We supply parts to builders of small camera drones, who add their own motors, propellers, electronics, cameras and battery. They film indoors and close to people, so the propellers must be guarded, and the machines get knocked about. We need a bare frame kit for a guarded 3.5-inch camera quadcopter, 3,000 a year.

It must take:
- four motors, each on four M2 screws on a 12 mm circle, with 90 mm propellers
- one control board on a 20, 25.5 or 30.5 mm square
- a video transmitter of 30.5 × 32.5 × 14.5 mm with M2 holes on a 20 mm square; it runs hot, and its USB port must be reachable without dismantling
- a flight camera 20 mm wide with M2 side screws, shielded from vibration
- an action camera with two 3 mm fingers on an M5 bolt
- a GPS module of 17 × 12 × 5 mm, a video antenna with a 3 to 3.5 mm stem, and a receiver's T antenna
- a light strip of 785 × 5 × 2 mm round the outside
- a battery under a 20 mm strap.

A USB-C port on the outside must bring 5 V, 0.5 A and data to the control board.

| Target | Limit |
|---|---|
| Size of the bare frame | 240 × 240 × 65 mm |
| Mass of the kit | 180 g at most |
| Clearance under the body on a flat floor | 3 mm at least |
| Free height for the control board | 12 mm at least |
| Rise of a motor seat at 6 N thrust | 0.5 mm at most |
| Side knock on the guard | 30 N without touching a blade |
| Knock on the nose | 100 N without lasting bend |
| Battery and action camera | 250 g and 160 g, at 4 g |
| Flight camera tilt, by hand | 0 to 30° up |
| Action camera tilt, by hand | 0 to 35° up |
| GPS tilt, by hand | 30° either way from level |

---

**What the brief loads**

Four motors pull 6 N each, 24 N in all. At 4 g, with g taken as 10 m/s², the battery pulls 0.25 × 10 × 4 = 10 N and the action camera 0.16 × 10 × 4 = 6.4 N. These are small forces. Stiffness, knocks and room for the electronics decide the design.

**Where everything goes**

1. **Motors hang under a flat plate.** The propellers then turn in rings beside the electronics bay, and the two overlap in height: rings from 11 to 21 mm above the floor, bay from 11 to 35. The control board could instead sit above the plate. A 24 mm bay there would lift the battery, the heaviest load, more than 20 mm further above the propellers, and leave the space between the rings empty.

2. **The layout is wider than long.** Motors stand 111 mm apart across and 105.3 along, 153 on the diagonal. The extra width goes to the nose, where the camera cage's feet stand between two rings. About 1.5 mm of guard is left between each foot's screw hole and the bore. A square layout on the same diagonal, with the feet as far ahead of the motors, would leave less than 0.4.

3. **The plate carries thrust and the guard takes knocks.** One moulding could do both, but polycarbonate is about a ninth as stiff as the laminate I use.

**Guarding the blades**

4. **The guard is one polycarbonate injection moulding.** Its rings, bay walls and feet would otherwise be many joined pieces, and 3,000 a year carries a mould. The bores have 0.75° of draft. Inside corners of the pockets and bay have a 0.8 mm radius, half the 1.6 mm wall, because polycarbonate cracks from a notch. Four slides form the light-strip groove, which is 5 mm high, 2 deep and about 793 round its floor.

5. **The tip gap is 46.5 − 45 = 1.5 mm.** A wider gap would survive harder knocks but give thrust away. The weakness reported below can't stay, so close to people: the rings' walls must grow thicker outward until a 30 N knock keeps them off the blades. How much thicker has to be worked out and tested, and it costs mass.

**Plates and posts**

6. **The main plate is 3.5 mm FR4, a glass-epoxy laminate, routed.** It insulates the board that hangs under it and lets radio through. On phenolic laminate, 9 g lighter, a rear motor's seat would rise about 1.1 mm, and the arms would ring at 77 to 100 Hz, low enough to disturb the flight control. FR4 is about three times as stiff along its weave, which I lay along the arms: 1.1 / 3 = 0.37 mm at best. Carbon laminate is more than twice as stiff again, but it conducts and shadows the antennas. Six M3 press nuts give threads where the bay hides the underside.

7. **Four aluminium standoffs run right through the guard.** Screws clamping plastic posts would loosen as the plastic creeps. Each standoff has a 9 mm spigot that lands on the metal belly, so the lower screw clamps metal. A 6 mm shoulder holds the guard down.

**Cooling the transmitter without losing the bay**

8. **The belly is a milled 7075 heat sink, 94 × 68 mm.** A laminate belly would hold the heat in. On a flat belly, the transmitter and its 1.6 mm retainer would leave 24 − 14.5 − 1.6 = 7.9 mm for the control board. I sink the transmitter 5.7 mm into a tub, which leaves 13.6. The tub hangs 7 mm under the rings, and the 11 mm feet keep it 4 mm off the floor.

9. **A notch and a hood give access to the transmitter's port.** A plug comes in from below while the bay stays shut.

**Cameras, antennas and port**

10. **The flight camera sits between two milled 7075 cage sides.** They take the nose knock, and a soft cage would pass it to the camera. Silicone dampers hold the camera 0.5 mm clear of the metal and turn by hand against their own squeeze.

11. **The action camera, GPS and antennas sit in TPU mouldings.** TPU gives in a crash and grips what is pushed into it, mostly by 0.4 mm. The action camera's lugs leave two 3.2 mm gaps for its fingers, and an M5 screw squeezes the stack. With the camera's centre 30 mm from the bolt, 6.4 N makes 0.19 N m. I estimate 0.5 N m of grip, still to be tested.

12. **The battery plate stands on 2 mm spacers**, so that the 1.2 mm strap passes under it.

**Making**

- Guard: injection moulded polycarbonate.
- Main plate of FR4 and battery plate of phenolic laminate: each drilled, countersunk and routed from the top in one set-up.
- Heat sink, access cover and cage sides: milled 7075, anodised.
- Standoffs and spacers: turned 6061.
- Dampers: compression moulded silicone.
- Soft mounts and retainer: injection moulded TPU. The tail mount needs a loose core pin, drawn by hand, for its leaning antenna socket.
- Battery pad: die cut rubber.
- USB board: etched FR4, with the socket and two resistors soldered on.
- Bought: screws, press nuts, M5 nut, strap, buckle, USB socket, resistors and plug. Machine screws up to M3 have a nylon locking patch, since liquid threadlocker crazes polycarbonate.

**Leads**

- Motor leads run under the arms and through notches in the bay walls.
- Four 0.8 mm wires run from the rear USB-C socket past the tail standoff to a keyed plug in the bay.
- The light strip's lead enters through a window at the tail.

**Assembly and service**

1. Join the cage sides with their spacer; the dampers are already in.
2. Fit the USB board, antenna ring and GPS holder to the tail mount.
3. Press the nuts into the main plate and screw on the standoffs. Add tail mount, cage and action camera base.
4. Fit access cover and retainer to the heat sink.
5. Set the body on the guard, lay the heat sink under it and drive six M3 × 14 screws from below.
6. Add spacers, battery plate, pad, strap and antenna holders.

For service, four of those six screws release the heat sink with the transmitter.

**Check against the brief**

| Target | Verdict |
|---|---|
| Size | Met: 217 × 211 × 57.5 mm |
| Mass | To be weighed: the pieces add up to an estimated 167 g, and the thicker rings must make do with the 13 g left |
| Floor clearance | Met: 4 mm with the transmitter held by its retainer; M2 button heads under its 20 mm square would leave 2.7 and miss the 3 asked, so screws there need heads 1 mm high at most, which the kit doesn't include yet |
| Board height | Met: 13.6 mm, enough for one all-in-one board but not a stack of two |
| Motor seat rise | Not shown: about 0.37 mm at a rear motor, against 0.5, if the whole plate were three times as stiff. The rails between the arms run askew to the weave and gain less, so the rise must be worked out with them before release |
| Guard knock | **Missed** at worst: a free arc moves an estimated 1.2 to 1.7 mm against a 1.5 mm gap |
| Nose knock | To be tested |
| Battery and action camera at 4 g | To be tested |
| Flight camera tilt | 0 to 35° intended; to be tested with each camera |
| Flight camera's shielding from vibration | To be tested |
| Action camera tilt | 0 to 40° intended; to be tested with each camera |
| GPS tilt | Met: 38° forward, 108° aft |
| Fits | Met for motors (M2 on 12 mm), control board (20, 25.5 and 30.5 mm squares), light strip (785 in 793 mm) and strap (20 mm between spacers 35.5 apart), and for a transmitter with corners rounded by 0.5 mm (tub 31.5 × 33 mm inside); hold on GPS module and antennas to be tested |
| Transmitter temperature | To be tested |
| Rear USB-C port, 0.5 A and data | Current met: the socket is rated 3 A and the plug 1 A. A USB-C source gives no 5 V until it finds 5.1 kΩ resistors on the socket's CC contacts, so the board carries two, one from each CC contact to ground; data to be tested |
| Transmitter port | Met with a condition: a straight plug needs the port's axis 3.3 mm or more below the flange's top; a higher port takes an angled plug, but only up to 0.2 mm below that top, because the hood has 3.1 mm of headroom. Any higher, the hood must grow taller; the buyer has yet to tell us the port's height |

The thin rings are the serious fault. The arms' ringing is the other risk: three times the stiffness raises it by √3, from 77 to 100 Hz on phenolic laminate to 133 to 173 at best, and that may still disturb the flight control. **No frame may fly free until a tethered test shows that the flight control copes.** Until then, frames serve for fitting and bench work. Builders will fly what they buy, so no kit is sold before that test.

Smaller weak spots: screws through TPU keep little preload. The two screws in the cage's feet bear on polycarbonate, so they take only 0.12 N m. The battery plate has just 1.65 mm of rim beside its countersinks.

The model that follows still has the thinner rings. They hold up the kit's release, because people could be hurt.

design.py (build123d, millimetres) builds the pieces and their assembly, and ends with product, the parts list, where each made piece names the folder of its shop programs. Its other words: bodies: what moves as one, the first standing still; joins: how the copies of a body hold; joints: a tree, each at 0 in the pose drawn; holds_by: the pair that keeps a setting, or hand, or load; flexible: thin and springy; cables: drawn only; order: each copy with the way it comes from, and how far; show: about six seconds of the product at work; comes_out: pulls right out; hosted: borne by the machine named in part_of; part_of: the larger machine; in_place: wound, tied or threaded where it sits; carries: the load of its use; yearly: how many are made in a year; spec: the ratings, loads, sizes and flows of such a product; tools: tool points with their payload. Part 1 of 2:

FILE: design.py
"""Frame of a guarded 3.5-inch camera quadcopter, with the heat-sink belly. Its sizes run x forward, y left, z up.

It is sold as a bare frame: motors, propellers, control board, camera, transmitter and battery are the builder's.
"""
from functools import cache
from math import cos, hypot, radians, sin, sqrt, tan

from build123d import *


# ---------------------------------------------------------------- layout
WHEELBASE = 153
MOTOR_Y = 55.5
MOTOR_X = sqrt((WHEELBASE / 2) ** 2 - MOTOR_Y ** 2)
MOTORS = [(sx * MOTOR_X, sy * MOTOR_Y) for sx in (1, -1) for sy in (1, -1)]
RING_Z, RING_TOP = 11, 21  # underside and top of the rings; the feet stand on z = 0
BAY_H = 24
PLATE_Z, PLATE_T = RING_Z + BAY_H, 3.5
PLATE_TOP = PLATE_Z + PLATE_T
NOSE_POST_X, TAIL_POST_X, SIDE_POST_Y = 40, -47.5, 31
POSTS = [(NOSE_POST_X, 0), (0, SIDE_POST_Y), (0, -SIDE_POST_Y), (TAIL_POST_X, 0)]
STANDOFF_D, STANDOFF_L = 5, 15
SEAT_Z = PLATE_Z - STANDOFF_L
SPIGOT_D, SPIGOT_L, SPIGOT_HOLE = 4.6, SEAT_Z - RING_Z, 4.9  # each standoff runs on through the guard to the heat sink, so that its screw clamps metal
SHOULDER_D, SHOULDER_H = 6, 4  # it holds the guard down on the heat sink
STANDOFF_THREAD, SPIGOT_THREAD = 5, 13
M2, M25, M3, M5 = 2, 2.5, 3, 5
CLEAR_M2, CLEAR_M25, CLEAR_M3, CLEAR_M5 = 2.2, 2.7, 3.2, 5.2
TAP_DRILL = {M2: 1.6, M25: 2.05, M3: 2.5}
WIDE_M3 = 3.4  # where a screw passes the moulded guard
SINK_M3, SINK_M2 = 5.7, 3.2  # countersinks, 90 degrees
EDGE_BREAK = 0.3
SQUEEZE = 0.4  # by which the soft mounts grip what is pushed into them

# ---------------------------------------------------------------- guard
DRAFT, BORE_DRAFT = 1, 0.75
BORE_R, LIP_R = 46.5, 53  # the bore clears a 90 mm propeller
GUARD_WALL, SKIN = 1.6, 1.2
ROOT_R = GUARD_WALL / 2  # polycarbonate cracks from a notch, so the inside corners of pockets and bay have this radius
GROOVE_R, GROOVE_Z, GROOVE_W, GROOVE_D = 49.2, 13.6, 5, 2  # its upright floor takes the adhesive back of a light strip 785 x 5 x 2
GROOVE_TOP, GROOVE_CORNER = GROOVE_Z + GROOVE_W, 0.4
LIGHT_WAY = (5, 4.4, 3)  # the strip's lead goes through the groove's floor at the tail, and up through the tail mount into the bay
LIP_Z = 20.2  # the lip's widest line
RIM = [(47.7, RING_Z), (49.2, 12.1), (GROOVE_R + GROOVE_D - 0.1, 12.5), (GROOVE_R + GROOVE_D, GROOVE_Z - 0.4), (GROOVE_R + GROOVE_CORNER, GROOVE_Z - 0.3), (GROOVE_R, GROOVE_Z),
       (GROOVE_R, GROOVE_TOP), (GROOVE_R + GROOVE_CORNER, GROOVE_TOP + GROOVE_CORNER), (52.6, 19.5), (52.95, LIP_Z - 0.35), (LIP_R, LIP_Z), (52.95, LIP_Z + 0.35), (52.4, RING_TOP)]  # radius from the motor, height
BELL = [(46.4, 14), (47.8, 18.8), (51.9, RING_TOP + 0.1)]  # arc of the bell mouth
WAIST_R = {"nose": 33, "side": 15, "tail": 29}  # hollows of the lip between two rings
DECK = [(80, RING_TOP), (52, 18)]  # nose and tail webs fall toward the bay
SADDLE_Y, BROW_X, BROW_Z = 15.6, 32, 28  # centres of the bay's side and front walls; the camera lead passes over the front one
SADDLE = [(PLATE_Z, SADDLE_Y), (32, 17.5), (29, 20.8), (26, 25.8), (23.4, 32.5), (21.3, 40), (19.3, 46.5), (16.5, 51.5), (12, 55)]  # height, centre of its round nose
BROW = [(32, BROW_X - 0.3), (28, BROW_X + 0.4), (24.5, 33.6), (21.5, 35.8), (19.2, 39.3), (17, 43.5), (14.5, 46.5), (12, 48)]
WALL_END_X, BULKHEAD_X = -51, -43.6
TAIL_NOTCH = [(-23.5, PLATE_Z + 1), (-23.3, 33.5), (-17.3, 33.5), (-9.4, 25), (5.6, 25), (10, PLATE_Z + 1)]  # way for the motor leads: across the arm, height
NOSE_NOTCH = [(-30, PLATE_Z + 1), (-30, 31), (-21.5, 31), (-14.5, 25), (5.6, 25), (10, PLATE_Z + 1)]  # it also clears the tips of the camera base's rear screws
BROW_NOTCH = [(34.7, PLATE_Z + 1), (40, BROW_Z), (48, BROW_Z), (48, PLATE_Z + 1)]
SLEEVE_R, SLEEVE_BORE = 4.5, 6.3  # the standoffs' seats lie inside these sleeves
SIDE_POCKET = [(-16, 28), (16, 28), (16, 55), (7.3, 69.5), (3.3, 76.1), (-3.3, 76.1), (-7.3, 69.5), (-16, 55)]
SIDE_RIBS, RIB_T = (54.1, 70.3), 1.5
SIDE_BACK, NOSE_BACK = (0, 19, 16.2), (BROW_X, 0, 12.8)  # the pockets end on the bay's walls: x, y, radius
CROWN = RING_TOP - SKIN
# The pockets' roofs are vaults that follow the webs' tops: distance from the centre, height of the crown, radius at the crown
SADDLE_VAULT = [(30, 33, 11), (35, 28.2, 11), (40, 23.8, 13), (45, 21, 12), (50, CROWN - 0.1, 5.8), (55, CROWN - 0.3, 3.4)]
SIDE_VAULT = [(54, CROWN, 3.6), (62, CROWN, 4.3), (70, CROWN, 7.8), (78, CROWN, 18)]
NOSE_VAULT = [(40, 27, 7), (44, 22, 9), (48, 18.3, 16), (52, 16.8, 80), (56, 17.1, 80), (60, 17.6, 80), (64, 18, 80), (68, 18.5, 80), (72, 18.9, 80), (76, 19.3, 80), (80, CROWN, 80)]
TAIL_VAULT = [(50, 16.6, 80), (78, 19.6, 60)]
CORNER_VAULT = [(48.5, 17.4), (51.5, 19), (56, 19.1)]  # over the tail's corner pockets, an arc: radius from the motor, height
NOSE_POCKET = [(38, 14), (56, 12.4), (77.9, 1.9)]
NOSE_EYE = (73, 8.4, 2.1, 19)  # x, y, radius, height of its round end
CORINGS = [(78.2, 6.6, 1.8, 19.5), (7.5, 76.7, 1.8, 18.2), (-7.5, 76.7, 1.8, 18.2)]  # they keep the corners beside the feet from sinking
NOSE_WINDOW = [(57, 2, 1.5), (68, 4.6, 2), (73, 1.8, 1)]
TAIL_POCKET = [(-52.8, 14), (-65, 9.4), (-76.4, 3.4)]
TAIL_CORNER = [(-69.3, 9.4), (-76.7, 5.9), (-79.6, 14.3)]
TAIL_WINDOW = [(-61, 2.6, 1.5), (-71.5, 4.4, 1.5)]
TAIL_SLOT_X, TAIL_SLOT = -78.3, (1.8, 8, 2.3)
TAIL_HOLE_X, TAIL_HOLE_D = -55.7, 2
NOSE_FOOT = [(64.5, 10), (79.2, 2.9)]  # plan of its outer faces
NOSE_FOOT_SIDE = [(65.3, RING_Z), (74.6, 0), (81, 0), (81, RING_Z)]
SIDE_FOOT = [(-12, 60), (12, 60), (9.1, 69.5), (4.5, 77.3), (-4.5, 77.3), (-9.1, 69.5)]
SIDE_FOOT_SIDE = [(68.5, RING_Z), (74.7, 0), (80, 0), (80, RING_Z)]
TAIL_FIN = [(-68, RING_Z), (-66.6, 9.6), (-64.7, 9.3), (-63, 1.3), (-61.7, 0), (-55.5, 0), (-44.5, RING_Z)]

# ---------------------------------------------------------------- main plate
PAD = [(-9.2, -4.2, 5), (-9.1, 3.2, 3.1), (-3.4, 3.4, 2), (-3.2, 9.1, 3.1), (3.2, 9.1, 3.1), (3.4, 3.4, 2), (9.1, 3.2, 3.1),
       (9.1, -3.2, 3.1), (3.4, -3.4, 2), (3.2, -9.1, 3.1), (-3.8, -9.3, 5)]  # four lobes, outward from the motor
TAIL_LOOP = [(-51.3, 9.5, 4.5), (-26, 19.2, 5)]
SIDE_RAIL = [(-18, 27.5, 9), (0, 37.6, 19), (18, 27.5, 9)]
PRONG = [(37.8, 33.3, 3), (61.6, 12.2, 3.6), (45.4, 0, 2)]
MOTOR_PCD, MOTOR_RELIEF = 12, 6  # four M2 on a 12 circle: motors 1806 to 2006
BOARD_SQUARES = (20, 25.5, 30.5)  # standard control-board patterns; 25.5 also turned 45 degrees
BATTERY_NUTS = [(sx * 21, sy * 19.5) for sx in (1, -1) for sy in (1, -1)]
BASE_X, BASE_HOLE_X, BASE_HOLE_Y = 45, 11, 12
PRONG_X = BASE_X + BASE_HOLE_X
BASE_NUTS = [(BASE_X - BASE_HOLE_X, sy * BASE_HOLE_Y) for sy in (1, -1)]
NUT_BODY, NUT_SHANK, NUT_TEETH = (5.56, 1.5), (4.68, 1.5), 18  # standard M3 broaching nut, KF2 type: across, high
NUT_HOLE = 4.25  # its knurl cuts 0.2 into the laminate all round; 4.4 at least from any edge
WINDOW, WINDOW_R = 15, 2
CROSS_SLOTS = [(-27, 3.2), (22.7, 2.4)]  # x, width
STRAP_SLOT_L = 21.5
LONG_SLOT_Y, LONG_SLOT = 13.6, (17, 2.4)
TAIL_OPENING = [(-45, 3.2, 1.2), (-45, 7, 1.2), (-31, 11, 1.5)]
TAIL_EYE_X = -42.3
SIDE_OPENING = [(-11.5, 21, 1.2), (-10.5, 23.7, 2), (-4.5, 26.8, 4), (4.5, 26.8, 4), (10.5, 23.7, 2), (11.5, 21, 1.2)]
OUTER_OPENING = [(34.8, 30, 1.2), (52.8, 14.6, 1.2), (48, 13.3, 3), (39.5, 13.3, 2), (37, 16.5, 2), (30.6, 16.7, 2.5), (28.8, 23.5, 6)]
INNER_OPENING = [(29.7, 3.8, 1.2), (42, 3.8, 2), (50.5, 9.2, 1.2), (38.5, 9.2, 2), (36, 7.7, 2), (29.7, 7, 1.2)]

# ---------------------------------------------------------------- battery plate, pad and strap
SPACER_D, SPACER_H = 6.5, 2  # they leave room for the strap
TRAY_Z, TRAY_T, TRAY_HALF = PLATE_TOP + SPACER_H, 2, 16.5
TRAY = [(18.5, 10.6, 3), (27.4, 19.5, 4.5), (21, 25.9, 4.5), (11.6, TRAY_HALF, 3), (-11.6, TRAY_HALF, 3), (-21, 25.9, 4.5), (-31, 15.9, 2), (-29.8, 13, 3)]  # the ears stand 4.5 round their screws
TRAY_WINDOW_X = -1
TRAY_SLOTS, TRAY_SLOT_W = (13, -15.8, -24), 3
PAD_T = 1
GRIP_PAD = [(18.5, 11.5, 2), (13.5, TRAY_HALF, 2), (-24.5, TRAY_HALF, 2), (-29.5, 11.5, 2)]
GRIP_SLOT_L = 20
PAD_TOP = TRAY_Z + TRAY_T + PAD_T
STRAP_W, STRAP_T, BUCKLE_WIRE, BUCKLE_BARS = 20, 1.2, 1.6, (1, 9)

# ---------------------------------------------------------------- heat sink and access cover
SINK_T, SINK_RELIEF, SINK_RIM, SINK_RIB = 2, 0.7, 1.3, 1.6
SINK_EDGE_R = 49.6  # its four hollow sides run about the motors
SINK = [(44.3, 0, 3.5), (38, 8.4), (9, 31.9), (0, 34.6, 12), (-9, 31.9), (-45, 6.2), (-52.6, 0, 3.3)]
TUB_X, TUB_TURN = -6, 45
TUB_L, TUB_W, TUB_H, TUB_WALL, TUB_FLOOR = 34, 35.5, 7, 1.25, 1.3  # takes a transmitter of 30.5 x 32.5
TUB_R, TUB_INNER_R, TUB_CHAMFER = 3, 1.6, 0.6
SHELF_L, SHELF_W, SHELF_H = 16.4, 43, 4.5  # room for the transmitter's plugs
VENT_W, VENT_PITCH, VENT_STARTS = 2, 4, (13.5, 9.3, 9.3, 9.3, 9.3, 13.5)
VTX_SQUARE = 20  # standard transmitter pattern
BADGE_D, BADGE_DEPTH = 12, 0.4
PORT_U, PORT_V = 15, (-8.5, 11.7)  # notch for the transmitter's USB port and card: it runs through the floor up to the transmitter's face
BUTTON_WINDOW = (-14, -2.5, 12, 3.5)  # inner edge, middle, length, height
RIM_GAP = 17  # a finger reaches the button through the rim
LAMP_HOLE, LAMP_HOLE_D, LAMP_HOLE_DEPTH = (-TUB_L / 2, 7.8, -4.3), 2.2, 2  # beside the window, for the transmitter's status lamp
RETAINER_HOLE = 25
COVER_HOLES = [(25, -11.8), (19.6, 15)]
GILLS, GILL_L = [(6.6, -21.5), (9.4, -18.6), (12.2, -15.7)], 4.4
SINK_WINDOWS = [[(15.3, -14, 1.1), (29, -6, 1.1), (27, -3.6, 1.1), (20, -3.8, 3), (15.3, -8, 2)],
                [(16.8, 3.4, 1.1), (28, 3, 1.1), (28, 5.3, 1.1), (20.5, 7.8, 2)]]
SINK_SLIT = ((-35.3, -4.1), (-29.7, -5.9), 2.2)
SINK_HOLES = [(-37, 3.7, 2.2), (-32.6, 4.7, 3), (-28.3, 6.6, 3.2)]
COVER_H, COVER_WALL, COVER_ROOF, COVER_EAR_R, COVER_EAR_T = 4, 1, 0.9, 2.2, 1
COVER_U, COVER_STEP, COVER_GAP = 16.3, (19.8, -6.6), 0.3  # inner edge, the corner that clears the retainer, and play to the guard's wall

# ---------------------------------------------------------------- camera cage, about the camera's axis
CAMERA_X, CAMERA_Z, CAMERA_W = 79.7, 34.7, 20  # standard 20 mm flight camera
CAMERA_TILT, CAMERA_RANGE = 30, (0, 35)
CAMERA_GAP, CAGE_STEP_X = 0.5, -12.5  # the camera touches only the dampers; behind it the sides step in to the spacer
CAGE_Y = CAMERA_W / 2 + CAMERA_GAP
CAGE_T, CAGE_CHAMFER, CAGE_EAR_IN = 4.6, 0.5, 1.3
CAGE_FOOT_X, CAGE_FOOT_Y = 78.4, CAGE_Y + CAGE_T / 2
CAGE_EAR_TOP, CAGE_EAR_T, CAGE_SOLE = PLATE_Z - CAMERA_Z, 3.5, RING_TOP - CAMERA_Z
CAGE_EAR_X = (-27, -20.2)
CAGE = [(CAGE_EAR_X[0], CAGE_EAR_TOP, 0.6), (-19, CAGE_EAR_TOP, 1.1), (-18.7, 2.6, 0.8), (1.8, 11.5, 4), (6.8, 11.5, 3), (14.3, -2.4, 3), (10.8, -9.3, 3),
        (1.8, CAGE_SOLE, 1), (-4.4, CAGE_SOLE, 0.6), (-4.4, -11.4, 1.6), (-13, -6.6, 2), (-17, -6.9, 2.4), (-19.3, CAGE_EAR_TOP - CAGE_EAR_T, 1.6),
        (CAGE_EAR_X[0], CAGE_EAR_TOP - CAGE_EAR_T, 0.6)]
CAGE_RECESS = [(-18.6, -0.5, 1.1), (2.4, 8.6, 2), (5.1, 8.6, 2), (11, -2.4, 2), (8.7, -7, 2), (3.2, -9.4, 1.1), (1.8, -7, 1.1), (-4.4, -7, 1.1), (-12.2, -2, 3)]
CAGE_WEBS = [[(-8.6, 6), (-6, 1.5), (3, 4), (2, 12)], [(-5.6, -9), (-4, -4), (4, -3.5), (7.3, -10), (3, -12)]]  # they tie the seat to the truss
SEAT_RING_R = 6.85
SEAT_D, SEAT_FROM, SEAT_TO = 11.6, 1, 2.9
CROSSBAR_AT, CROSSBAR_D = (-15.2, -4), 4.2
EAR_HOLE = (PRONG_X - CAMERA_X, CAGE_EAR_TOP, BASE_HOLE_Y - CAGE_Y)
FOOT_HOLE = (CAGE_FOOT_X - CAMERA_X, CAGE_SOLE, CAGE_FOOT_Y - CAGE_Y)
FOOT_THREAD, FOOT_DRILL, CROSSBAR_THREAD, CROSSBAR_DRILL = 4.8, 5.6, 5, 7
DAMPER_FLANGE_D, DAMPER_LIP_D, DAMPER_LIP_T, DAMPER_SQUEEZE = 13.4, 12.6, 0.9, 0.5
DAMPER_HOLES, DAMPER_HOLE_D, DAMPER_SLOT = [(-2.1, -0.1), (2.1, -0.1), (0, -2.8)], 1.7, (3, 5.2, 2)

# ---------------------------------------------------------------- action camera base
BASE_T, M5_PITCH = 3, 0.8
BASE = [(13.4, 6.5, 3), (16.6, 12, 3.8), (11, 17.4, 3.8), (5, 13.5, 4), (-5, 13.5, 4), (-11, 17.4, 3.8), (-16.6, 12, 3.8), (-11.3, 5, 3)]
LUG_X, LUG_Z, LUG_R, LUG_HEEL = 5.5, 11.5, 7.5, -6
FINGER_T, FINGER_GAP, LUG_HALF = 3, 3.2, 8.8  # standard action-camera fingers on M5, measured at the bolt
GRIP_DRAFT = 0.5  # on faces that grip
NUT_FLATS, NUT_POCKET, BASE_ACCESS_D = 8, 2.7, 5.8

# ---------------------------------------------------------------- tail mount, about the foot of the tail standoff on the ring top
TAIL_HALF, TAIL_INNER, FORK_HALF, FORK_INNER = 8, 6.2, 6.7, 4.6
TAIL_H = PLATE_Z - RING_TOP
TAIL_END, FORK_FROM, FORK_TO, FORK_FLOOR, CHANNEL_FROM = -35.8, -3.8, 4.2, 3, -10
CHANNEL_SPLIT = -7.5  # the channel opens upward before this, and downward under the socket
ROOM_H, CHANNEL_TOP, SHUT_OFF = 12, 18, 4  # where the hollow meets the channel, the mould halves shut on each other at this lean
TAIL_SIDE = [(TAIL_END, 0), (-29, 0), (-29, -0.3), (-5, -2.9), (FORK_FROM, -1.7), (FORK_FROM, TAIL_H), (-11.5, TAIL_H), (-12.5, 19.5, 1), (-17.5, 19.5, 2), (-31, 9), (-32, 6.8), (TAIL_END + 0.1, 6.8)]
FORK_SIDE = [(FORK_FROM, SEAT_Z - RING_TOP), (FORK_TO - 0.1, SEAT_Z - RING_TOP), (FORK_TO, 8, 6), (6.3, 13, 2), (6.3, 17, 0.8), (3.3, 17, 0.8),
             (3.3, TAIL_H + SQUEEZE), (FORK_FROM, TAIL_H + SQUEEZE)]  # squeezed between guard and main plate
TAIL_ROOM = [(-21.8, -4), (-5.5, -4), (-5.5 - (ROOM_H + 4) * tan(radians(SHUT_OFF)), ROOM_H), (-13, ROOM_H), (-14, 17), (-17.5, 17), (-21.5, 14)]
TAIL_SIDE_WINDOW = [(-23.8, 5, 1.5), (-10.2, 5, 1), (-11, 8.7, 3), (-14.5, 12.2, 2.5), (-20.5, 10.7, 3), (-23.8, 8.2, 2)]
ARM_SIDE = [(-11, 8.5, 2), (-5, 8.5, 2), (-6.4, 19, 20), (-4.8, 27), (-13.3, 27), (-11.6, 18, 20), (-12.6, 12, 3)]
ARM_FRONT = [(TAIL_INNER, 8), (TAIL_HALF, 8), (10.2, 13.5, 2), (9.8, 16, 3), (12.5, 25.5, 6), (12.5, 36), (9.9, 36), (9.7, 25), (TAIL_INNER, TAIL_H)]
EYE_AT, EYE_R, EYE_D, TIE_HOLE = (-9, 29.3), 4.9, 4.6, (-8.8, 24.5, 1.6)  # holds the receiver's T antenna
SOCKET_TOP, SOCKET_LEAN, SOCKET_D, SOCKET_L, SOCKET_SLIT = (-16.2, 25.7), 30, 6.6, 12, 1.4
SOCKET_BORE, SOCKET_DEPTH = 3.1, 17  # at its mouth; it grips a video antenna's stem of 3 to 3.5
COLLAR_D, COLLAR_H, COLLAR_SQUEEZE = 10.3, 4, 0.6  # the ring shuts the slit
BEAD = 0.3  # in the ring, and its groove in the socket
GPS_AT, EAR_R, EAR_HALF = (-35.5, 10), 3, 7.6
GPS_WIRE_HOLE = (-27, 4.4)
USB_Z, USB_SHELL = 1.1, (7.35, 8.94, 3.26)  # standard USB-C receptacle
USB_BOARD, USB_OVERHANG, USB_BARB = (12, 11, 0.8), 1, 0.6  # the socket's mouth overhangs the board and its barb, flush with the mount
USB_PADS = [(11.6, y) for y in (-3, -1, 1, 3)]
CC_RESISTOR, CC_PLACES = (1.6, 0.8, 0.45), [(9.3, 3.2), (9.3, -3.2)]  # a USB-C source gives 5 V only when it finds them; they lie behind the socket
PLUG, PLUG_PITCH, WIRE_D = (5.5, 6.6, 3.2), 1.25, 0.8
PLUG_AT = (13.3, 20)  # on the flange, in the tub's directions, until the builder plugs it in

# ---------------------------------------------------------------- GPS holder, about its hinge
GPS_TILT, GPS_RANGE = 29, (-38, 108)  # aft from level, until it meets the tail mount or the guard
GPS_MODULE = (17, 12, 5)
GPS_X, GPS_Z = -3.4, 3.6  # middle of its underside
GPS_HALF, GPS_WALL, GPS_FLOOR, GPS_R = 8.3, 1.2, 1, 1.5
GPS_JAW_L, GPS_LIP, GPS_LAND = 11.5, 0.4, 0.2
GPS_MOUTH, GPS_RAMP = 0.4, 25  # the mouth stands so far clear of the module all round; its ramps don't lock on TPU
GPS_WINDOW, GPS_NOTCH = (5, 6), (9, 3.8)
GPS_WEB = -5.5
TRUNNION_D, TRUNNION_END = 4.2, EAR_HALF + 0.2  # the screws seat on the trunnions, so the ears' squeeze alone sets the friction
GPS_PILOT_D, GPS_PILOT_L = 1.9, 7

# ---------------------------------------------------------------- antenna holder and transmitter retainer
HOLDER_T, HOLDER_LOBE_R, HOLDER_NECK = 1.8, 2.8, 3.8
HOLDER_POST, HOLDER_EYE, HOLDER_EYE_R, HOLDER_EYE_D = (7.4, 2.4), (-1.9, 13.6), 2, 1.8
HOLDER_SEAT_D, HOLDER_SEAT_T = 3.7, 1  # sunk seats leave the motor 2.5 of each screw
RETAINER_T, RETAINER_RISE = 1.6, 8  # 0.8 lower than a transmitter 14.5 high, which it presses onto the heat sink
RETAINER_BOSS_D, RETAINER_BOSS_H = 5, 4  # the screws end flush with the belly
RETAINER = [(30.5, 0, 2.6), (16, 10, 6), (6, 2.7, 3), (-6, 2.7, 3), (-16, 10, 6), (-30.5, 0, 2.6)]
RETAINER_LOOP = [(7, 0, 0.8), (16, 5.8, 3), (22, 0, 1.5), (16, -5.8, 3)]
RETAINER_RAMP = (15.5, 21)

MIN = (Align.CENTER, Align.CENTER, Align.MIN)
MAX = (Align.CENTER, Align.CENTER, Align.MAX)
FAR = 150


# ================================================================ sketch helpers
def rounded(corners):
    """A face with straight sides through corners (x, y) or (x, y, radius)."""
    if sum(a[0] * b[1] - a[1] * b[0] for a, b in zip(corners, [*corners[1:], corners[0]])) < 0:
        corners = corners[::-1]
    points, turns, edges = [Vector(c[0], c[1]) for c in corners], [], []
    for i, (corner, p) in enumerate(zip(corners, points)):
        r = corner[2] if len(corner) > 2 else 0
        back, on = (points[i - 1] - p).normalized(), (points[(i + 1) % len(points)] - p).normalized()
        half = radians(back.get_angle(on)) / 2
        turns.append((p + back * (r / tan(half)), p + (back + on).normalized() * (r / sin(half) - r), p + on * (r / tan(half))) if r else (p,))
    for turn, following in zip(turns, [*turns[1:], turns[0]]):
        if len(turn) == 3:
            edges.append(Edge.make_three_point_arc(*turn))
        edges.append(Edge.make_line(turn[-1], following[0]))
    return Face(Wire(edges))


def flipped(corners):
    return [(c[0], -c[1], *c[2:]) for c in corners]


def symmetric(half):
    """The whole outline of a shape whose left half is given."""
    return [*half, *flipped([c for c in half if c[1]])[::-1]]


def arc_chain(circles):
    """A face bounded by arcs that run tangent into each other: (x, y, radius), negative where the outline is hollow."""
    edges = []
    for before, (x, y, r), after in zip([circles[-1], *circles], circles, [*circles[1:], circles[0]]):
        centre = Vector(x, y)
        start, end = (centre + (Vector(c[0], c[1]) - centre).normalized() * abs(r) for c in (before, after))
        edges.append(Edge.make_tangent_arc(start, Vector(0, 0, r).cross(start - centre).normalized(), end))
    return Face(Wire(edges))


def milled(face, radius=1.05):
    """A pocket's outline with the round corners that a cutter leaves; an island's, if the radius is negative."""
    pocket = Face(face.outer_wire().offset_2d(-radius).offset_2d(radius))
    return pocket if pocket.normal_at().Z > 0 else -pocket


def across(face, half=FAR, plane=Plane.XZ):
    """A side view, drawn through to both sides."""
    return Solid.extrude(plane.offset(-half) * face, plane.z_dir * 2 * half)


def drafted(face, z0, z1):
    """A prism that stands on z0 and narrows toward z1 by the mould's draft."""
    with BuildPart() as prism:
        extrude(Pos(0, 0, z0) * face, amount=z1 - z0, taper=DRAFT)
    return prism.part


def turned(points, arc=(), angle=360):
    """A solid about z from (radius, height) points; the three from index arc[0] on form an arc."""
    with BuildPart() as solid:
        with BuildSketch(Plane.XZ):
            with BuildLine():
                if arc:
                    ThreePointArc(*points[arc[0]:arc[0] + 3])
                    Polyline(*points[arc[0] + 2:], *points[:arc[0] + 1])
                else:
                    Polyline(*points, close=True)
            make_face()
        revolve(axis=Axis.Z, revolution_arc=angle)
    return solid.part


# ================================================================ guard
def guard_outline(radius):
    """Round the four rings at this radius, and through the hollows between them."""
    reach = {k: r + LIP_R for k, r in WAIST_R.items()}
    nose, tail = (MOTOR_X + sqrt(reach[k] ** 2 - MOTOR_Y ** 2) for k in ("nose", "tail"))
    side = MOTOR_Y + sqrt(reach["side"] ** 2 - MOTOR_X ** 2)
    return arc_chain([(nose, 0, radius - reach["nose"]), (MOTOR_X, MOTOR_Y, radius), (0, side, radius - reach["side"]), (-MOTOR_X, MOTOR_Y, radius),
                      (-tail, 0, radius - reach["tail"]), (-MOTOR_X, -MOTOR_Y, radius), (0, -side, radius - reach["side"]), (MOTOR_X, -MOTOR_Y, radius)])


@cache
def guard_rim():
    """The rings' outer skin with its light-strip groove, still solid."""
    return Solid.make_loft([Pos(0, 0, z) * guard_outline(r).outer_wire() for r, z in RIM], ruled=True)


def bay_outline(radius):
    """The inside of the bay's walls, which run at this radius about the motors."""
    side, nose = hypot(MOTOR_X, MOTOR_Y - SADDLE_Y) - radius, hypot(MOTOR_X - BROW_X, MOTOR_Y) - radius
    tail = hypot(4, MOTOR_Y) - radius
    return arc_chain([(BROW_X, 0, nose), (MOTOR_X, MOTOR_Y, -radius), (0, SADDLE_Y, side), (-MOTOR_X, MOTOR_Y, -radius), (-MOTOR_X - 4, 0, tail),
                      (-MOTOR_X, -MOTOR_Y, -radius), (0, -SADDLE_Y, side), (MOTOR_X, -MOTOR_Y, -radius)])


def ring_cones(radius, z0, z1):
    """Round each motor, a cone that has this radius at the rings' underside and opens by the bores' draft."""
    r0, r1 = (radius + (z - RING_Z) * tan(radians(BORE_DRAFT)) * (1 if z1 > RING_Z else -1) for z in (z0, z1))
    return [Pos(x, y) * turned([(0, z0), (r0, z0), (r1, z1), (0, z1)]) for x, y in MOTORS]


def sweep_up(rows, span, reach, radius, drop=0):
    """The flank that rises from a web to a bay wall, on the +y side: at each height a round nose between the bores at (+-span, reach)."""
    sections = []
    for z, centre in rows:
        middle, way = Vector(0, centre, z - drop), Vector(span, reach - centre)
        r = way.length - radius
        right = middle + way.normalized() * r
        left = Vector(-right.X, right.Y, right.Z)
        back = [Vector(x, y, z - drop) for x, y in ((-span / 2, reach - 25), (0, rows[0][1] - 4), (span / 2, reach - 25))]
        nose = Edge.make_three_point_arc(right, middle + Vector(0, r), left)
        sections.append(Wire([nose, *(Edge.make_line(p, q) for p, q in zip([left, *back], [*back, right]))]))
    return Solid.make_loft(sections)


def deck_side(sign, drop=0):
    """All that lies over the nose (+1) or tail (-1) web."""
    (x0, z0), (x1, z1) = DECK
    return rounded([(sign * (x0 + 10), z0 + 10 * (z0 - z1) / (x0 - x1) - drop), (sign * x1, z1 - drop), (sign * 30, z1 - drop), (sign * 30, PLATE_Z), (sign * (x0 + 10), PLATE_Z)])


def light_way():
    """The window from the groove to the tail pocket, drafted for the tail slide."""
    depth, width, height = LIGHT_WAY
    mouth = Plane((TAIL_POCKET[-1][0] + 0.8 - depth, 0, GROOVE_Z + GROOVE_W / 2), x_dir=(0, 1, 0), z_dir=(1, 0, 0))
    with BuildPart() as way:
        with BuildSketch(mouth):
            RectangleRounded(width, height, 1)
        extrude(amount=depth, taper=DRAFT)
    return way.part


def in_bay_corner(edge):
    """Whether a sleeve or the bulkhead meets the bay's wall along this edge."""
    foot, head = sorted((edge @ 0, edge @ 1), key=lambda p: p.Z)
    beside_sleeve = any(abs(hypot(foot.X - x, foot.Y - y) - SLEEVE_R) < 0.01 and abs(foot.Y - y) > 0.1 for x, y in POSTS[:3])
    return head.Z - foot.Z > 5 and abs(foot.Z - RING_Z) < 0.01 and (beside_sleeve or abs(foot.X - BULKHEAD_X) < 0.01)


@cache
def guard_solid():
    """The guard above its underside, as the upper mould half and the slides form it."""
    with BuildPart() as walls:
        tail_y = SADDLE_Y + (MOTOR_Y - SADDLE_Y) * -WALL_END_X / MOTOR_X
        extrude(Pos(0, 0, RING_Z) * rounded(symmetric([(BROW_X, 0), (MOTOR_X, MOTOR_Y), (0, SADDLE_Y), (WALL_END_X, tail_y)])), amount=BAY_H)
        add(across(rounded([(WALL_END_X, RING_Z), (WALL_END_X + 0.3, PLATE_Z + 1), (-FAR, PLATE_Z + 1), (-FAR, RING_Z)])), mode=Mode.SUBTRACT)
        with PolarLocations(0, 2):
            add(sweep_up(SADDLE, MOTOR_X, MOTOR_Y, BORE_R - 0.1))
        add(Rot(0, 0, -90) * sweep_up(BROW, MOTOR_Y, MOTOR_X, BORE_R - 0.1))
    with BuildPart() as guard:
        add(guard_rim())
        for sign in (1, -1):
            add(across(deck_side(sign), 24), mode=Mode.SUBTRACT)
        with Locations(*MOTORS):
            add(turned([(0, BELL[0][1]), *BELL, (0, BELL[-1][1])], arc=(1,)), mode=Mode.SUBTRACT)
        add(walls.part)
        # seats for the cage's feet
        with Locations(*[(CAGE_FOOT_X, sy * CAGE_FOOT_Y, RING_TOP) for sy in (1, -1)]):
            Cone(3, 2.85, 6, align=MAX)
        add(ring_cones(BORE_R, RING_Z, PLATE_Z + 1), mode=Mode.SUBTRACT)
        # the bay, open above and below, with a bulkhead at its tail
        with BuildPart(mode=Mode.SUBTRACT):
            extrude(Pos(0, 0, PLATE_Z) * bay_outline(BORE_R + GUARD_WALL - BAY_H * tan(radians(0.6))), amount=-BAY_H, taper=0.6)
            add(across(rounded([(BULKHEAD_X, RING_Z), (BULKHEAD_X - 0.2, SEAT_Z), (WALL_END_X + 0.8, SEAT_Z), (WALL_END_X - 1, DECK[1][1] + 0.4), (WALL_END_X - 1.2, PLATE_Z),
                                (-70, PLATE_Z), (-70, RING_Z)])), mode=Mode.SUBTRACT)
        # sleeves for three standoffs; the fourth stands on the bulkhead
        for (x, y), top in zip(POSTS, (BROW_Z, PLATE_Z, PLATE_Z)):
            with Locations((x, y, RING_Z)):
                Cone(SLEEVE_R, SLEEVE_R - 0.3, top - RING_Z, align=MIN)
            with Locations((x, y, SEAT_Z)):
                Cone(SLEEVE_BORE / 2, SLEEVE_BORE / 2 + 0.15, PLATE_Z - SEAT_Z + 1, align=MIN, mode=Mode.SUBTRACT)
        for x, y in MOTORS:
            arm = Vector(x, y).normalized()
            toward_side = Vector(-x * abs(y / x), y * abs(x / y)).normalized()
            notch = [Vector(0, 0, z) + toward_side * along + arm * 15 for along, z in (NOSE_NOTCH if x > 0 else TAIL_NOTCH)]
            add(Solid.extrude(Face(Wire.make_polygon(notch)), arm * 30), mode=Mode.SUBTRACT)
        add(across(rounded(BROW_NOTCH), 13), mode=Mode.SUBTRACT)
        fillet(guard.edges().filter_by(in_bay_corner), ROOT_R)
        # the slot for the tail mount's tongue
        with Locations((TAIL_SLOT_X, 0, RING_TOP)):
            Box(*TAIL_SLOT, align=MAX, mode=Mode.SUBTRACT)
        add(light_way(), mode=Mode.SUBTRACT)
    return guard.part


def vault(rows, turn, half=11):
    """All that lies a corner radius under a pocket's roof, lofted through arches along the web that points this many degrees from the nose."""
    sections = []
    for x, crown, radius in rows:
        top, sag = crown - ROOT_R, half ** 2 / (2 * (radius - ROOT_R))
        sides = [Vector(x, y, z) for y, z in ((half, top - sag), (half, -RING_TOP), (-half, -RING_TOP), (-half, top - sag))]
        sections.append(Wire([Edge.make_bezier(sides[-1], (x, 0, top + sag), sides[0]), *(Edge.make_line(p, q) for p, q in zip(sides, sides[1:]))]))
    return Rot(0, 0, turn) * Solid.make_loft(sections)


def web_cells(plan, low, back=None, ribs=()):
    """The drafted cells that the rings, a wall of the bay and the ribs leave of a plan at the height low; each is a corner radius too small all round."""
    inset = ROOT_R / cos(radians(DRAFT))
    wall = inset - (RING_Z - low) * tan(radians(DRAFT))
    with BuildSketch() as cells:
        add(rounded(plan))
        offset(amount=-inset)
        for x, y, radius in [(*motor, BORE_R + GUARD_WALL) for motor in MOTORS] + ([back] if back else []):
            with Locations((x, y)):
                Circle(radius + wall, mode=Mode.SUBTRACT)
        for y in ribs:
            with Locations((0, y)):
                Rectangle(FAR, RIB_T + 2 * wall, mode=Mode.SUBTRACT)
    return [drafted(cell, low, PLATE_Z) for cell in cells.faces().sort_by(Axis.Y)]


def web_pocket(cell, roof, start):
    """A cell under its roof, grown to size, which rounds all its corners; it opens at the height start."""
    with BuildPart() as pocket:
        add(cell)
        add(roof, mode=Mode.INTERSECT)
        offset(amount=ROOT_R, kind=Kind.ARC)
        split(bisect_by=Plane.XY.offset(start))
    return pocket.part


@cache
def guard_hollows():
    """What the lower mould half takes out: the ribbed pockets under the webs, their windows and the screw holes."""
    low = -1
    with BuildPart() as left:
        for cell, rows in zip(web_cells(SIDE_POCKET, low, SIDE_BACK, SIDE_RIBS), (SADDLE_VAULT, SIDE_VAULT, SIDE_VAULT)):
            add(web_pocket(cell, vault(rows, 90), RING_Z))
        # under the ribs, the pocket runs on through the foot
        with BuildPart():
            add(web_cells(SIDE_POCKET, low, SIDE_BACK))
            offset(amount=ROOT_R, kind=Kind.ARC)
            split(bisect_by=Plane.XY.offset(RING_Z), keep=Keep.BOTTOM)
        corner_roof = turned([(CORNER_VAULT[0][0], 0), *CORNER_VAULT, (CORNER_VAULT[-1][0], 0)], arc=(1,))
        add(web_pocket(*web_cells(TAIL_CORNER, RING_Z - 1), Pos(-MOTOR_X, MOTOR_Y, -ROOT_R) * corner_roof, RING_Z))
        for x, y, r, top in (NOSE_EYE, *CORINGS):
            with BuildPart() as coring:
                with Locations((x, y, RING_Z)):
                    Cone(r, r - 0.15, top - RING_Z, align=MIN)
                fillet(coring.faces().sort_by(Axis.Z)[-1].edges(), r - 0.4)
    with BuildPart() as hollows:
        add(web_pocket(*web_cells(symmetric(NOSE_POCKET), low, NOSE_BACK), vault(NOSE_VAULT, 0), low))
        add(web_pocket(*web_cells(symmetric(TAIL_POCKET), low), vault(TAIL_VAULT, 180), RING_Z))
        add([left.part, mirror(left.part, Plane.XZ, mode=Mode.PRIVATE)])
        for window in (NOSE_WINDOW, TAIL_WINDOW):
            add(drafted(rounded(symmetric(window)), 14, RING_TOP + 1))
        # the bulkhead is cored out at each side of its screw
        for sy in (1, -1):
            with BuildPart() as coring:
                with BuildSketch(Plane.XY.offset(RING_Z)):
                    with Locations((TAIL_POST_X - 0.5, sy * 4.9)):
                        SlotOverall(5.6, 2.2)
                extrude(amount=SEAT_Z - 2 - RING_Z, taper=DRAFT)
                fillet(coring.faces().sort_by(Axis.Z)[-1].edges(), ROOT_R)
        for d, places in ((SPIGOT_HOLE, POSTS), (WIDE_M3, [(CAGE_FOOT_X, sy * CAGE_FOOT_Y) for sy in (1, -1)]), (TAIL_HOLE_D, [(TAIL_HOLE_X, 0)])):
            with Locations(*[(x, y, RING_Z) for x, y in places]):
                Cone(d / 2 + 0.09, d / 2 - 0.02, RING_TOP - RING_Z + 1, align=MIN)
    return hollows.part


@cache
def guard_feet():
    """A V at the nose, a channel at each side and two fins at the tail, before the pockets run through them."""
    with BuildPart() as side:
        add(drafted(rounded(SIDE_FOOT), RING_Z, 0))
        add(across(rounded(SIDE_FOOT_SIDE), plane=Plane.YZ), mode=Mode.INTERSECT)
    with BuildPart() as fin:
        add(Pos(0, 10) * across(rounded(TAIL_FIN), 10))
        add(ring_cones(BORE_R + GUARD_WALL, -1, PLATE_Z), mode=Mode.INTERSECT)
    with BuildPart() as feet:
        add(drafted(rounded(symmetric(NOSE_FOOT)), RING_Z, 0))
        add(across(rounded(NOSE_FOOT_SIDE)), mode=Mode.INTERSECT)
        for foot in (side.part, fin.part):
            add([foot, mirror(foot, Plane.XZ, mode=Mode.PRIVATE)])
        add(ring_cones(BORE_R, -1, RING_Z), mode=Mode.SUBTRACT)
    return feet.part


def make_guard():
    with BuildPart() as guard:
        add([guard_solid(), guard_feet()])
        add(guard_hollows(), mode=Mode.SUBTRACT)
    return guard.part


def board_holes():
    """The M2 holes of the control-board patterns."""
    small, middle, _ = (side / 2 for side in BOARD_SQUARES)
    turned_square = [(middle * sqrt(2) * c, middle * sqrt(2) * s) for c, s in ((1, 0), (0, 1), (-1, 0), (0, -1))]
    return [(sx * h, sy * h) for h in (small, middle) for sx in (1, -1) for sy in (1, -1)] + turned_square


def motor_holes():
    return [(x + MOTOR_PCD / 2 * c, y + MOTOR_PCD / 2 * s) for x, y in MOTORS for c, s in ((1, 0), (0, 1), (-1, 0), (0, -1))]


def plain_m3_holes():
    """The largest control-board pattern, and the nose prongs' holes."""
    half = BOARD_SQUARES[2] / 2
    return [(x, sy * y) for x, y in ((half, half), (-half, half), (PRONG_X, BASE_HOLE_Y)) for sy in (1, -1)]


def main_plate_outline():
    rear_pad, front_pad = ([(sx * (MOTOR_X + a), MOTOR_Y + b, r) for a, b, r in PAD] for sx in (-1, 1))
    return rounded(symmetric([*TAIL_LOOP, *rear_pad[::-1], *SIDE_RAIL, *front_pad, *PRONG]))


def main_plate_openings():
    with BuildSketch() as openings:
        RectangleRounded(WINDOW, WINDOW, WINDOW_R)
        add(rounded(symmetric([(TAIL_EYE_X, 0, 4), *TAIL_OPENING])))
        for opening in (SIDE_OPENING, OUTER_OPENING, INNER_OPENING):
            add([rounded(opening), rounded(flipped(opening))])
        for x, width in CROSS_SLOTS:
            with Locations((x, 0)):
                SlotOverall(STRAP_SLOT_L, width, rotation=90)
        with Locations((0, LONG_SLOT_Y), (0, -LONG_SLOT_Y)):
            SlotOverall(*LONG_SLOT)
    return openings.faces()


def make_main_plate():
    with BuildPart() as plate:
        with BuildSketch():
            add(main_plate_outline())
            add(main_plate_openings(), mode=Mode.SUBTRACT)
        extrude(amount=PLATE_T)
        with Locations((0, 0, PLATE_T)):
            with Locations(*MOTORS):
                Hole(MOTOR_RELIEF / 2)
            with Locations(*motor_holes()):
                Hole(CLEAR_M2 / 2)
            with Locations(*board_holes()):
                CounterSinkHole(CLEAR_M2 / 2, SINK_M2 / 2, counter_sink_angle=90)
            with Locations(*plain_m3_holes()):
                Hole(CLEAR_M3 / 2)
            with Locations(*POSTS):
                CounterSinkHole(CLEAR_M3 / 2, SINK_M3 / 2, counter_sink_angle=90)
            with Locations(*BATTERY_NUTS, *BASE_NUTS):
                Hole(NUT_HOLE / 2)
    return plate.part


def tray_openings(slot_length):
    """The window and the strap slots, in the battery plate and in its pad."""
    with BuildSketch() as openings:
        with Locations((TRAY_WINDOW_X, 0)):
            RectangleRounded(WINDOW, WINDOW, WINDOW_R)
        with Locations(*[(x, 0) for x in TRAY_SLOTS]):
            SlotOverall(slot_length, TRAY_SLOT_W, rotation=90)
    return openings.faces()


def make_battery_plate():
    with BuildPart() as plate:
        with BuildSketch():
            add(rounded(symmetric(TRAY)))
            add(tray_openings(STRAP_SLOT_L), mode=Mode.SUBTRACT)
        extrude(amount=TRAY_T)
        with Locations(*[(x, y, TRAY_T) for x, y in BATTERY_NUTS]):
            CounterSinkHole(CLEAR_M3 / 2, SINK_M3 / 2, counter_sink_angle=90)
    return plate.part


def make_battery_pad():
    with BuildPart() as pad:
        with BuildSketch():
            add(rounded(symmetric(GRIP_PAD)))
            add(tray_openings(GRIP_SLOT_L), mode=Mode.SUBTRACT)
        extrude(amount=PAD_T)
    return pad.part


# ================================================================ heat sink and access cover
TUB = Pos(TUB_X, 0) * Rot(0, 0, TUB_TURN)  # the tub's directions: u toward the port notch, v along it


def on_tub(u, v):
    return tuple((TUB * Pos(u, v)).position)[:2]


def retainer_holes():
    return [(TUB_X + s * RETAINER_HOLE, 0) for s in (1, -1)]


def sink_taps():
    """M2 for the retainer and the access cover."""
    return [*retainer_holes(), *[on_tub(*p) for p in COVER_HOLES]]


def transmitter_holes():
    return [on_tub(su * VTX_SQUARE / 2, sv * VTX_SQUARE / 2) for su in (1, -1) for sv in (1, -1)]


def port_notch(grown=0):
    u, v0, v1 = PORT_U - grown, PORT_V[0] - grown, PORT_V[1] + grown
    return TUB * rounded([(u, v0, 1.6), (50, v0), (50, v1), (u, v1, 1.6)])


def sink_outline(inset=0):
    """The flange with its port notch, or what lies this far inside its edge."""
    with BuildSketch() as outline:
        add(rounded(symmetric(SINK)))
        if inset:
            offset(amount=-inset)
        with Locations(*MOTORS):
            Circle(SINK_EDGE_R + inset, mode=Mode.SUBTRACT)
        add(port_notch(inset), mode=Mode.SUBTRACT)
    return outline.face()


def tub_outline(wall=0, shelves=True):
    """The tub's plan, outside or this far inside, with or without the two shelves."""
    u, v, a, b = TUB_L / 2 - wall, TUB_W / 2 - wall, SHELF_L / 2 - wall, SHELF_W / 2 - wall
    corner = TUB_INNER_R if wall > 0 else TUB_R - wall
    shelf = [(a, v, 1.6), (a, b, 1.6), (-a, b, 1.6), (-a, v, 1.6)] if shelves else []
    return TUB * rounded(symmetric([(u, v, corner), *shelf, (-u, v, corner)]))


@cache
def sink_reliefs():
    """The shallow fields between the rim and the ribs of the flange's underside."""
    with BuildSketch() as fields:
        add(sink_outline(SINK_RIM))
        with Locations(TUB * Pos(-TUB_L / 2, BUTTON_WINDOW[1])):
            Rectangle(9, RIM_GAP, align=(Align.MAX, Align.CENTER))
        add(tub_outline(-0.3), mode=Mode.SUBTRACT)
        Rectangle(2 * FAR, SINK_RIB, mode=Mode.SUBTRACT)
        Rectangle(SINK_RIB, 2 * FAR, mode=Mode.SUBTRACT)
        with Locations(*POSTS):
            Circle(3.6, mode=Mode.SUBTRACT)
        with Locations(*sink_taps()):
            Circle(2.2, mode=Mode.SUBTRACT)
    return [milled(field) for field in fields.faces() if field.area > 30]


def vent_slots():
    """Six vents through each side of the tub's floor, as centre lines in the tub's directions."""
    first = -VENT_PITCH * (len(VENT_STARTS) - 1) / 2
    return [((first + k * VENT_PITCH, s * start), (first + k * VENT_PITCH, s * (TUB_W / 2 + 0.3))) for s in (1, -1) for k, start in enumerate(VENT_STARTS)]


def flange_slots():
    """Centre lines and widths of the slits in the flange."""
    d = (GILL_L - VENT_W) / 2 * sqrt(0.5)
    return [((x - d, y + d), (x + d, y - d), VENT_W) for x, y in GILLS] + [SINK_SLIT]


def slot(a, b, width):
    with BuildSketch() as face:
        SlotCenterPoint(((a[0] + b[0]) / 2, (a[1] + b[1]) / 2), b, width)
    return face.face()


def button_window():
    edge, middle, length, _ = BUTTON_WINDOW
    return TUB * rounded([(edge, middle - length / 2, 1.1), (edge, middle + length / 2, 1.1), (-TUB_L / 2 - 1.3, middle + length / 2, 1.1), (-TUB_L / 2 - 1.3, middle - length / 2, 1.1)])


def port_opening():
    return TUB * rounded([(TUB_L / 2 - 4, PORT_V[0], 1.6), (TUB_L / 2 + 4, PORT_V[0], 1.6), (TUB_L / 2 + 4, PORT_V[1], 1.6), (TUB_L / 2 - 4, PORT_V[1], 1.6)])


def make_heat_sink():
    with BuildPart() as sink:
        extrude(tub_outline(shelves=False), amount=-TUB_H)
        chamfer(sink.faces().sort_by(Axis.Z)[0].edges(), TUB_CHAMFER)
        extrude(tub_outline(), amount=-SHELF_H)
        extrude(sink_outline(), amount=SINK_T, dir=(0, 0, -1))
        for field in sink_reliefs():
            extrude(Pos(0, 0, -SINK_T) * field, amount=SINK_RELIEF, dir=(0, 0, 1), mode=Mode.SUBTRACT)
        # the transmitter's bed, its shelves and the way to its port
        extrude(tub_outline(TUB_WALL), amount=TUB_FLOOR - SHELF_H, mode=Mode.SUBTRACT)
        extrude(tub_outline(TUB_WALL, shelves=False), amount=TUB_FLOOR - TUB_H, mode=Mode.SUBTRACT)
        extrude(port_opening(), amount=TUB_FLOOR - TUB_H, mode=Mode.SUBTRACT)
        extrude(port_notch(), amount=-TUB_H, mode=Mode.SUBTRACT)
        # vents, the window for the pairing button, and the round field
        for a, b in vent_slots():
            extrude(Pos(0, 0, -TUB_H) * TUB * slot(a, b, VENT_W), amount=TUB_H - SHELF_H, mode=Mode.SUBTRACT)
        extrude(Pos(0, 0, -TUB_H) * button_window(), amount=BUTTON_WINDOW[3], mode=Mode.SUBTRACT)
        with Locations(TUB * Pos(LAMP_HOLE) * Rot(0, -90, 0)):
            Hole(LAMP_HOLE_D / 2, LAMP_HOLE_DEPTH)
        with Locations((TUB_X, 0, -TUB_H)):
            Cylinder(BADGE_D / 2, BADGE_DEPTH, align=MIN, mode=Mode.SUBTRACT)
        with BuildSketch():
            add([slot(*line) for line in flange_slots()])
            add([rounded(window) for window in SINK_WINDOWS])
            for x, y, d in SINK_HOLES:
                with Locations((x, y)):
                    Circle(d / 2)
        extrude(amount=-SINK_T, mode=Mode.SUBTRACT)
        with Locations(*POSTS):
            Hole(CLEAR_M3 / 2)
        with Locations(*transmitter_holes()):
            Hole(CLEAR_M2 / 2)
        with Locations(*sink_taps()):
            Hole(M2 / 2)
    return sink.part

def cover_outline(ears=False):
    """The hood's plan, in the tub's directions."""
    (step_u, step_v), v0, v1 = COVER_STEP, PORT_V[0] - COVER_WALL, PORT_V[1] + COVER_WALL
    with BuildSketch() as plan:
        add(rounded([(COVER_U, step_v, 0.5), (step_u, step_v, 1.6), (step_u, v0, 0.5), (40, v0), (40, v1), (COVER_U, v1, 0.5)]))
        add(TUB.inverse() * bay_outline(BORE_R + GUARD_WALL + COVER_GAP), mode=Mode.INTERSECT)
        for u, v in COVER_HOLES if ears else ():
            add(slot((u, v), (u, 0), 2 * COVER_EAR_R))
    return milled(plan.face(), -1.05) if ears else plan.face()


def cover_room():
    return rounded([(u, v, 1.6) for u, v in ((COVER_U - 3, PORT_V[0]), (36, PORT_V[0]), (36, PORT_V[1]), (COVER_U - 3, PORT_V[1]))])


def make_access_cover():
    """A hood over the port notch, out to the guard's wall: it shuts the bay, and leaves 17 mm before the transmitter's port for a USB-C plug from below."""
    with BuildPart() as cover:
        extrude(cover_outline(ears=True), amount=COVER_EAR_T)
        extrude(cover_outline(), amount=COVER_H)
        extrude(cover_room(), amount=COVER_H - COVER_ROOF, mode=Mode.SUBTRACT)
        with Locations(*COVER_HOLES):
            Hole(CLEAR_M2 / 2)
    return cover.part


# ================================================================ camera cage
def cage_windows():
    with BuildSketch() as windows:
        add(rounded(CAGE_RECESS))
        Circle(SEAT_RING_R, mode=Mode.SUBTRACT)
        add([rounded(web) for web in CAGE_WEBS], mode=Mode.SUBTRACT)
    return [milled(window, 0.8) for window in windows.faces() if window.area > 5]


def cage_behind(x):
    with BuildSketch() as rear:
        add(rounded(CAGE))
        with Locations((x, 0)):
            Rectangle(FAR, FAR, align=(Align.MAX, Align.CENTER), mode=Mode.INTERSECT)
    return rear.face()


def make_cage_side_right():
    """Lies on its inner face, about the camera's axis: x forward, y up, z outward."""
    with BuildPart() as side:
        extrude(rounded(CAGE), amount=CAGE_T)
        chamfer(side.faces().sort_by(Axis.Z)[-1].edges(), CAGE_CHAMFER)
        # the spacer's seat and the ear under the nose prong are wider than the frame
        extrude(cage_behind(CAGE_STEP_X), amount=CAMERA_GAP, dir=(0, 0, -1))
        extrude(cage_behind(CAGE_EAR_X[1]), amount=CAGE_EAR_IN, dir=(0, 0, -1))
        # the damper's seat is a thinner ring inside the truss
        extrude(rounded(CAGE_RECESS), amount=SEAT_FROM, both=True, mode=Mode.SUBTRACT)
        extrude(Pos(0, 0, SEAT_TO) * rounded(CAGE_RECESS), amount=CAGE_T, mode=Mode.SUBTRACT)
        chamfer(side.faces().sort_by(Axis.Z)[-1].inner_wires()[0].edges(), CAGE_CHAMFER)
        for window in cage_windows():
            extrude(window, amount=CAGE_T, mode=Mode.SUBTRACT)
        Hole(SEAT_D / 2)
        with Locations(CROSSBAR_AT):
            Hole(CLEAR_M25 / 2)
        # M3 through the ear, and blind in the foot
        with Locations(Plane(EAR_HOLE, z_dir=(0, 1, 0))):
            Cylinder(M3 / 2, CAGE_EAR_T, align=MAX, mode=Mode.SUBTRACT)
        with Locations(Plane(FOOT_HOLE, z_dir=(0, 1, 0))):
            Cylinder(M3 / 2, FOOT_THREAD, align=MIN, mode=Mode.SUBTRACT)
            Cylinder(TAP_DRILL[M3] / 2, FOOT_DRILL, align=MIN, mode=Mode.SUBTRACT)
    return side.part


def make_cage_side_left():
    with BuildPart() as side:
        add(mirror(make_cage_side_right(), Plane.XY, mode=Mode.PRIVATE))
    return side.part


def make_cage_spacer():
    """Knurled, tapped M2.5 at both ends."""
    with BuildPart() as spacer:
        Cylinder(CROSSBAR_D / 2, CAMERA_W, align=MIN)
        chamfer(spacer.edges().filter_by(GeomType.CIRCLE), EDGE_BREAK)
        with Locations(Plane.XY, Plane((0, 0, CAMERA_W), z_dir=(0, 0, -1))):
            Cylinder(M25 / 2, CROSSBAR_THREAD, align=MIN, mode=Mode.SUBTRACT)
            Cylinder(TAP_DRILL[M25] / 2, CROSSBAR_DRILL, align=MIN, mode=Mode.SUBTRACT)
    return spacer.part


def make_damper():
    """Flange against the camera, neck in the seat, lip outside; y points to its slot."""
    y, length, width = DAMPER_SLOT
    with BuildPart() as damper:
        Cylinder(DAMPER_FLANGE_D / 2, CAMERA_GAP + SEAT_FROM, align=MIN)
        Cylinder((SEAT_D + DAMPER_SQUEEZE) / 2, CAMERA_GAP + SEAT_TO, align=MIN)
        with Locations((0, 0, CAMERA_GAP + SEAT_TO)):
            Cylinder(DAMPER_LIP_D / 2, DAMPER_LIP_T, align=MIN)
        fillet(damper.edges().sort_by(Axis.Z)[-1], 0.5)
        with Locations(*DAMPER_HOLES):
            Hole(DAMPER_HOLE_D / 2)
        with BuildSketch():
            with Locations((0, y)):
                SlotOverall(length, width)
        extrude(amount=CAMERA_GAP + SEAT_TO + DAMPER_LIP_T, mode=Mode.SUBTRACT)
    return damper.part


# ================================================================ turned spacers
def make_standoff():
    """From its shoulder: knurled above, so that it can be held against the screws' locking patch, and tapped M3 at both ends."""
    with BuildPart() as standoff:
        Cylinder(STANDOFF_D / 2, STANDOFF_L, align=MIN)
        Cylinder(SHOULDER_D / 2, SHOULDER_H, align=MIN)
        Cylinder(SPIGOT_D / 2, SPIGOT_L, align=MAX)
        rims = standoff.edges().filter_by(GeomType.CIRCLE).sort_by(Axis.Z)
        chamfer([rims[0], rims[-1]], EDGE_BREAK)
        Hole(TAP_DRILL[M3] / 2)
        with Locations((0, 0, STANDOFF_L)):
            Cylinder(M3 / 2, STANDOFF_THREAD, align=MAX, mode=Mode.SUBTRACT)
        with Locations((0, 0, -SPIGOT_L)):
            Cylinder(M3 / 2, SPIGOT_THREAD, align=MIN, mode=Mode.SUBTRACT)
    return standoff.part


def make_plate_spacer():
    with BuildPart() as spacer:
        Cylinder(SPACER_D / 2, SPACER_H, align=MIN)
        chamfer(spacer.edges().filter_by(GeomType.CIRCLE), EDGE_BREAK)
        Hole(CLEAR_M3 / 2)
    return spacer.part


# ================================================================ yellow mounts
def tapered(y0, y1, z, z0, z1, drafts=(DRAFT, DRAFT)):
    """A wall along x from z0 to z1. It is y0 to y1 thick at the height z, and its two faces lean in toward the top."""
    a, b = (tan(radians(d)) for d in drafts)
    return across(rounded([(y0 + a * (z0 - z), z0), (y1 - b * (z0 - z), z0), (y1 - b * (z1 - z), z1), (y0 + a * (z1 - z), z1)]), plane=Plane.YZ)


def make_camera_base():
    root, top = BASE_T - 1, LUG_Z + LUG_R + 1
    foot = LUG_R + (LUG_Z - root) * tan(radians(DRAFT))
    middle = [(LUG_X - foot, root), (LUG_X + foot, root), (LUG_X + LUG_R, LUG_Z), (LUG_X - LUG_R, LUG_Z)]
    heel = [(LUG_HEEL, BASE_T), (LUG_X, BASE_T), (LUG_X, LUG_Z), (LUG_X - LUG_R * cos(radians(22)), LUG_Z + LUG_R * sin(radians(22)))]
    inner = FINGER_T / 2 + FINGER_GAP
    with BuildPart() as base:
        extrude(rounded(symmetric(BASE)), amount=BASE_T)
        fillet(base.faces().sort_by(Axis.Z)[-1].edges(), 0.8)
        for y0, y1, drafts, shapes in ((-FINGER_T / 2, FINGER_T / 2, (GRIP_DRAFT, GRIP_DRAFT), [middle]), (inner, LUG_HALF, (GRIP_DRAFT, DRAFT), [middle, heel]),
                                       (-LUG_HALF, -inner, (DRAFT, GRIP_DRAFT), [middle, heel])):
            with BuildPart():
                with BuildSketch(Plane.XZ):
                    with Locations((LUG_X, LUG_Z)):
                        Circle(LUG_R)
                    add([rounded(shape) for shape in shapes])
                extrude(amount=2 * LUG_HALF, both=True)
                add(tapered(y0, y1, LUG_Z, root, top, drafts), mode=Mode.INTERSECT)
        with Locations(Plane.XZ):
            with Locations((LUG_X, LUG_Z)):
                Cylinder(CLEAR_M5 / 2, FAR, mode=Mode.SUBTRACT)
        with BuildSketch(Plane.XZ.offset(LUG_HALF)):
            with Locations((LUG_X, LUG_Z)):
                RegularPolygon((NUT_FLATS - SQUEEZE) / 2, 6, major_radius=False)
        extrude(amount=NUT_POCKET, both=True, mode=Mode.SUBTRACT)
        with GridLocations(2 * BASE_HOLE_X, 2 * BASE_HOLE_Y, 2, 2):
            Cylinder(CLEAR_M3 / 2, BASE_T, align=MIN, mode=Mode.SUBTRACT)
        with Locations((NOSE_POST_X - BASE_X, 0)):
            Cylinder(BASE_ACCESS_D / 2, BASE_T, align=MIN, mode=Mode.SUBTRACT)
    return base.part


SOCKET = Pos(SOCKET_TOP[0], 0, SOCKET_TOP[1]) * Rot(0, -SOCKET_LEAN, 0)  # the video antenna's socket, from its mouth


def tail_room():
    """The hollow under the tail mount, and the hole for its standoff."""
    with BuildPart() as room:
        add(across(rounded(TAIL_ROOM)))
        add(tapered(-TAIL_INNER, TAIL_INNER, TAIL_ROOM[0][1], -5, 20), mode=Mode.INTERSECT)
        with Locations((0, 0, -2)):
            Cylinder(SHOULDER_D / 2, FORK_FLOOR + 2, align=MIN)
    return room.part
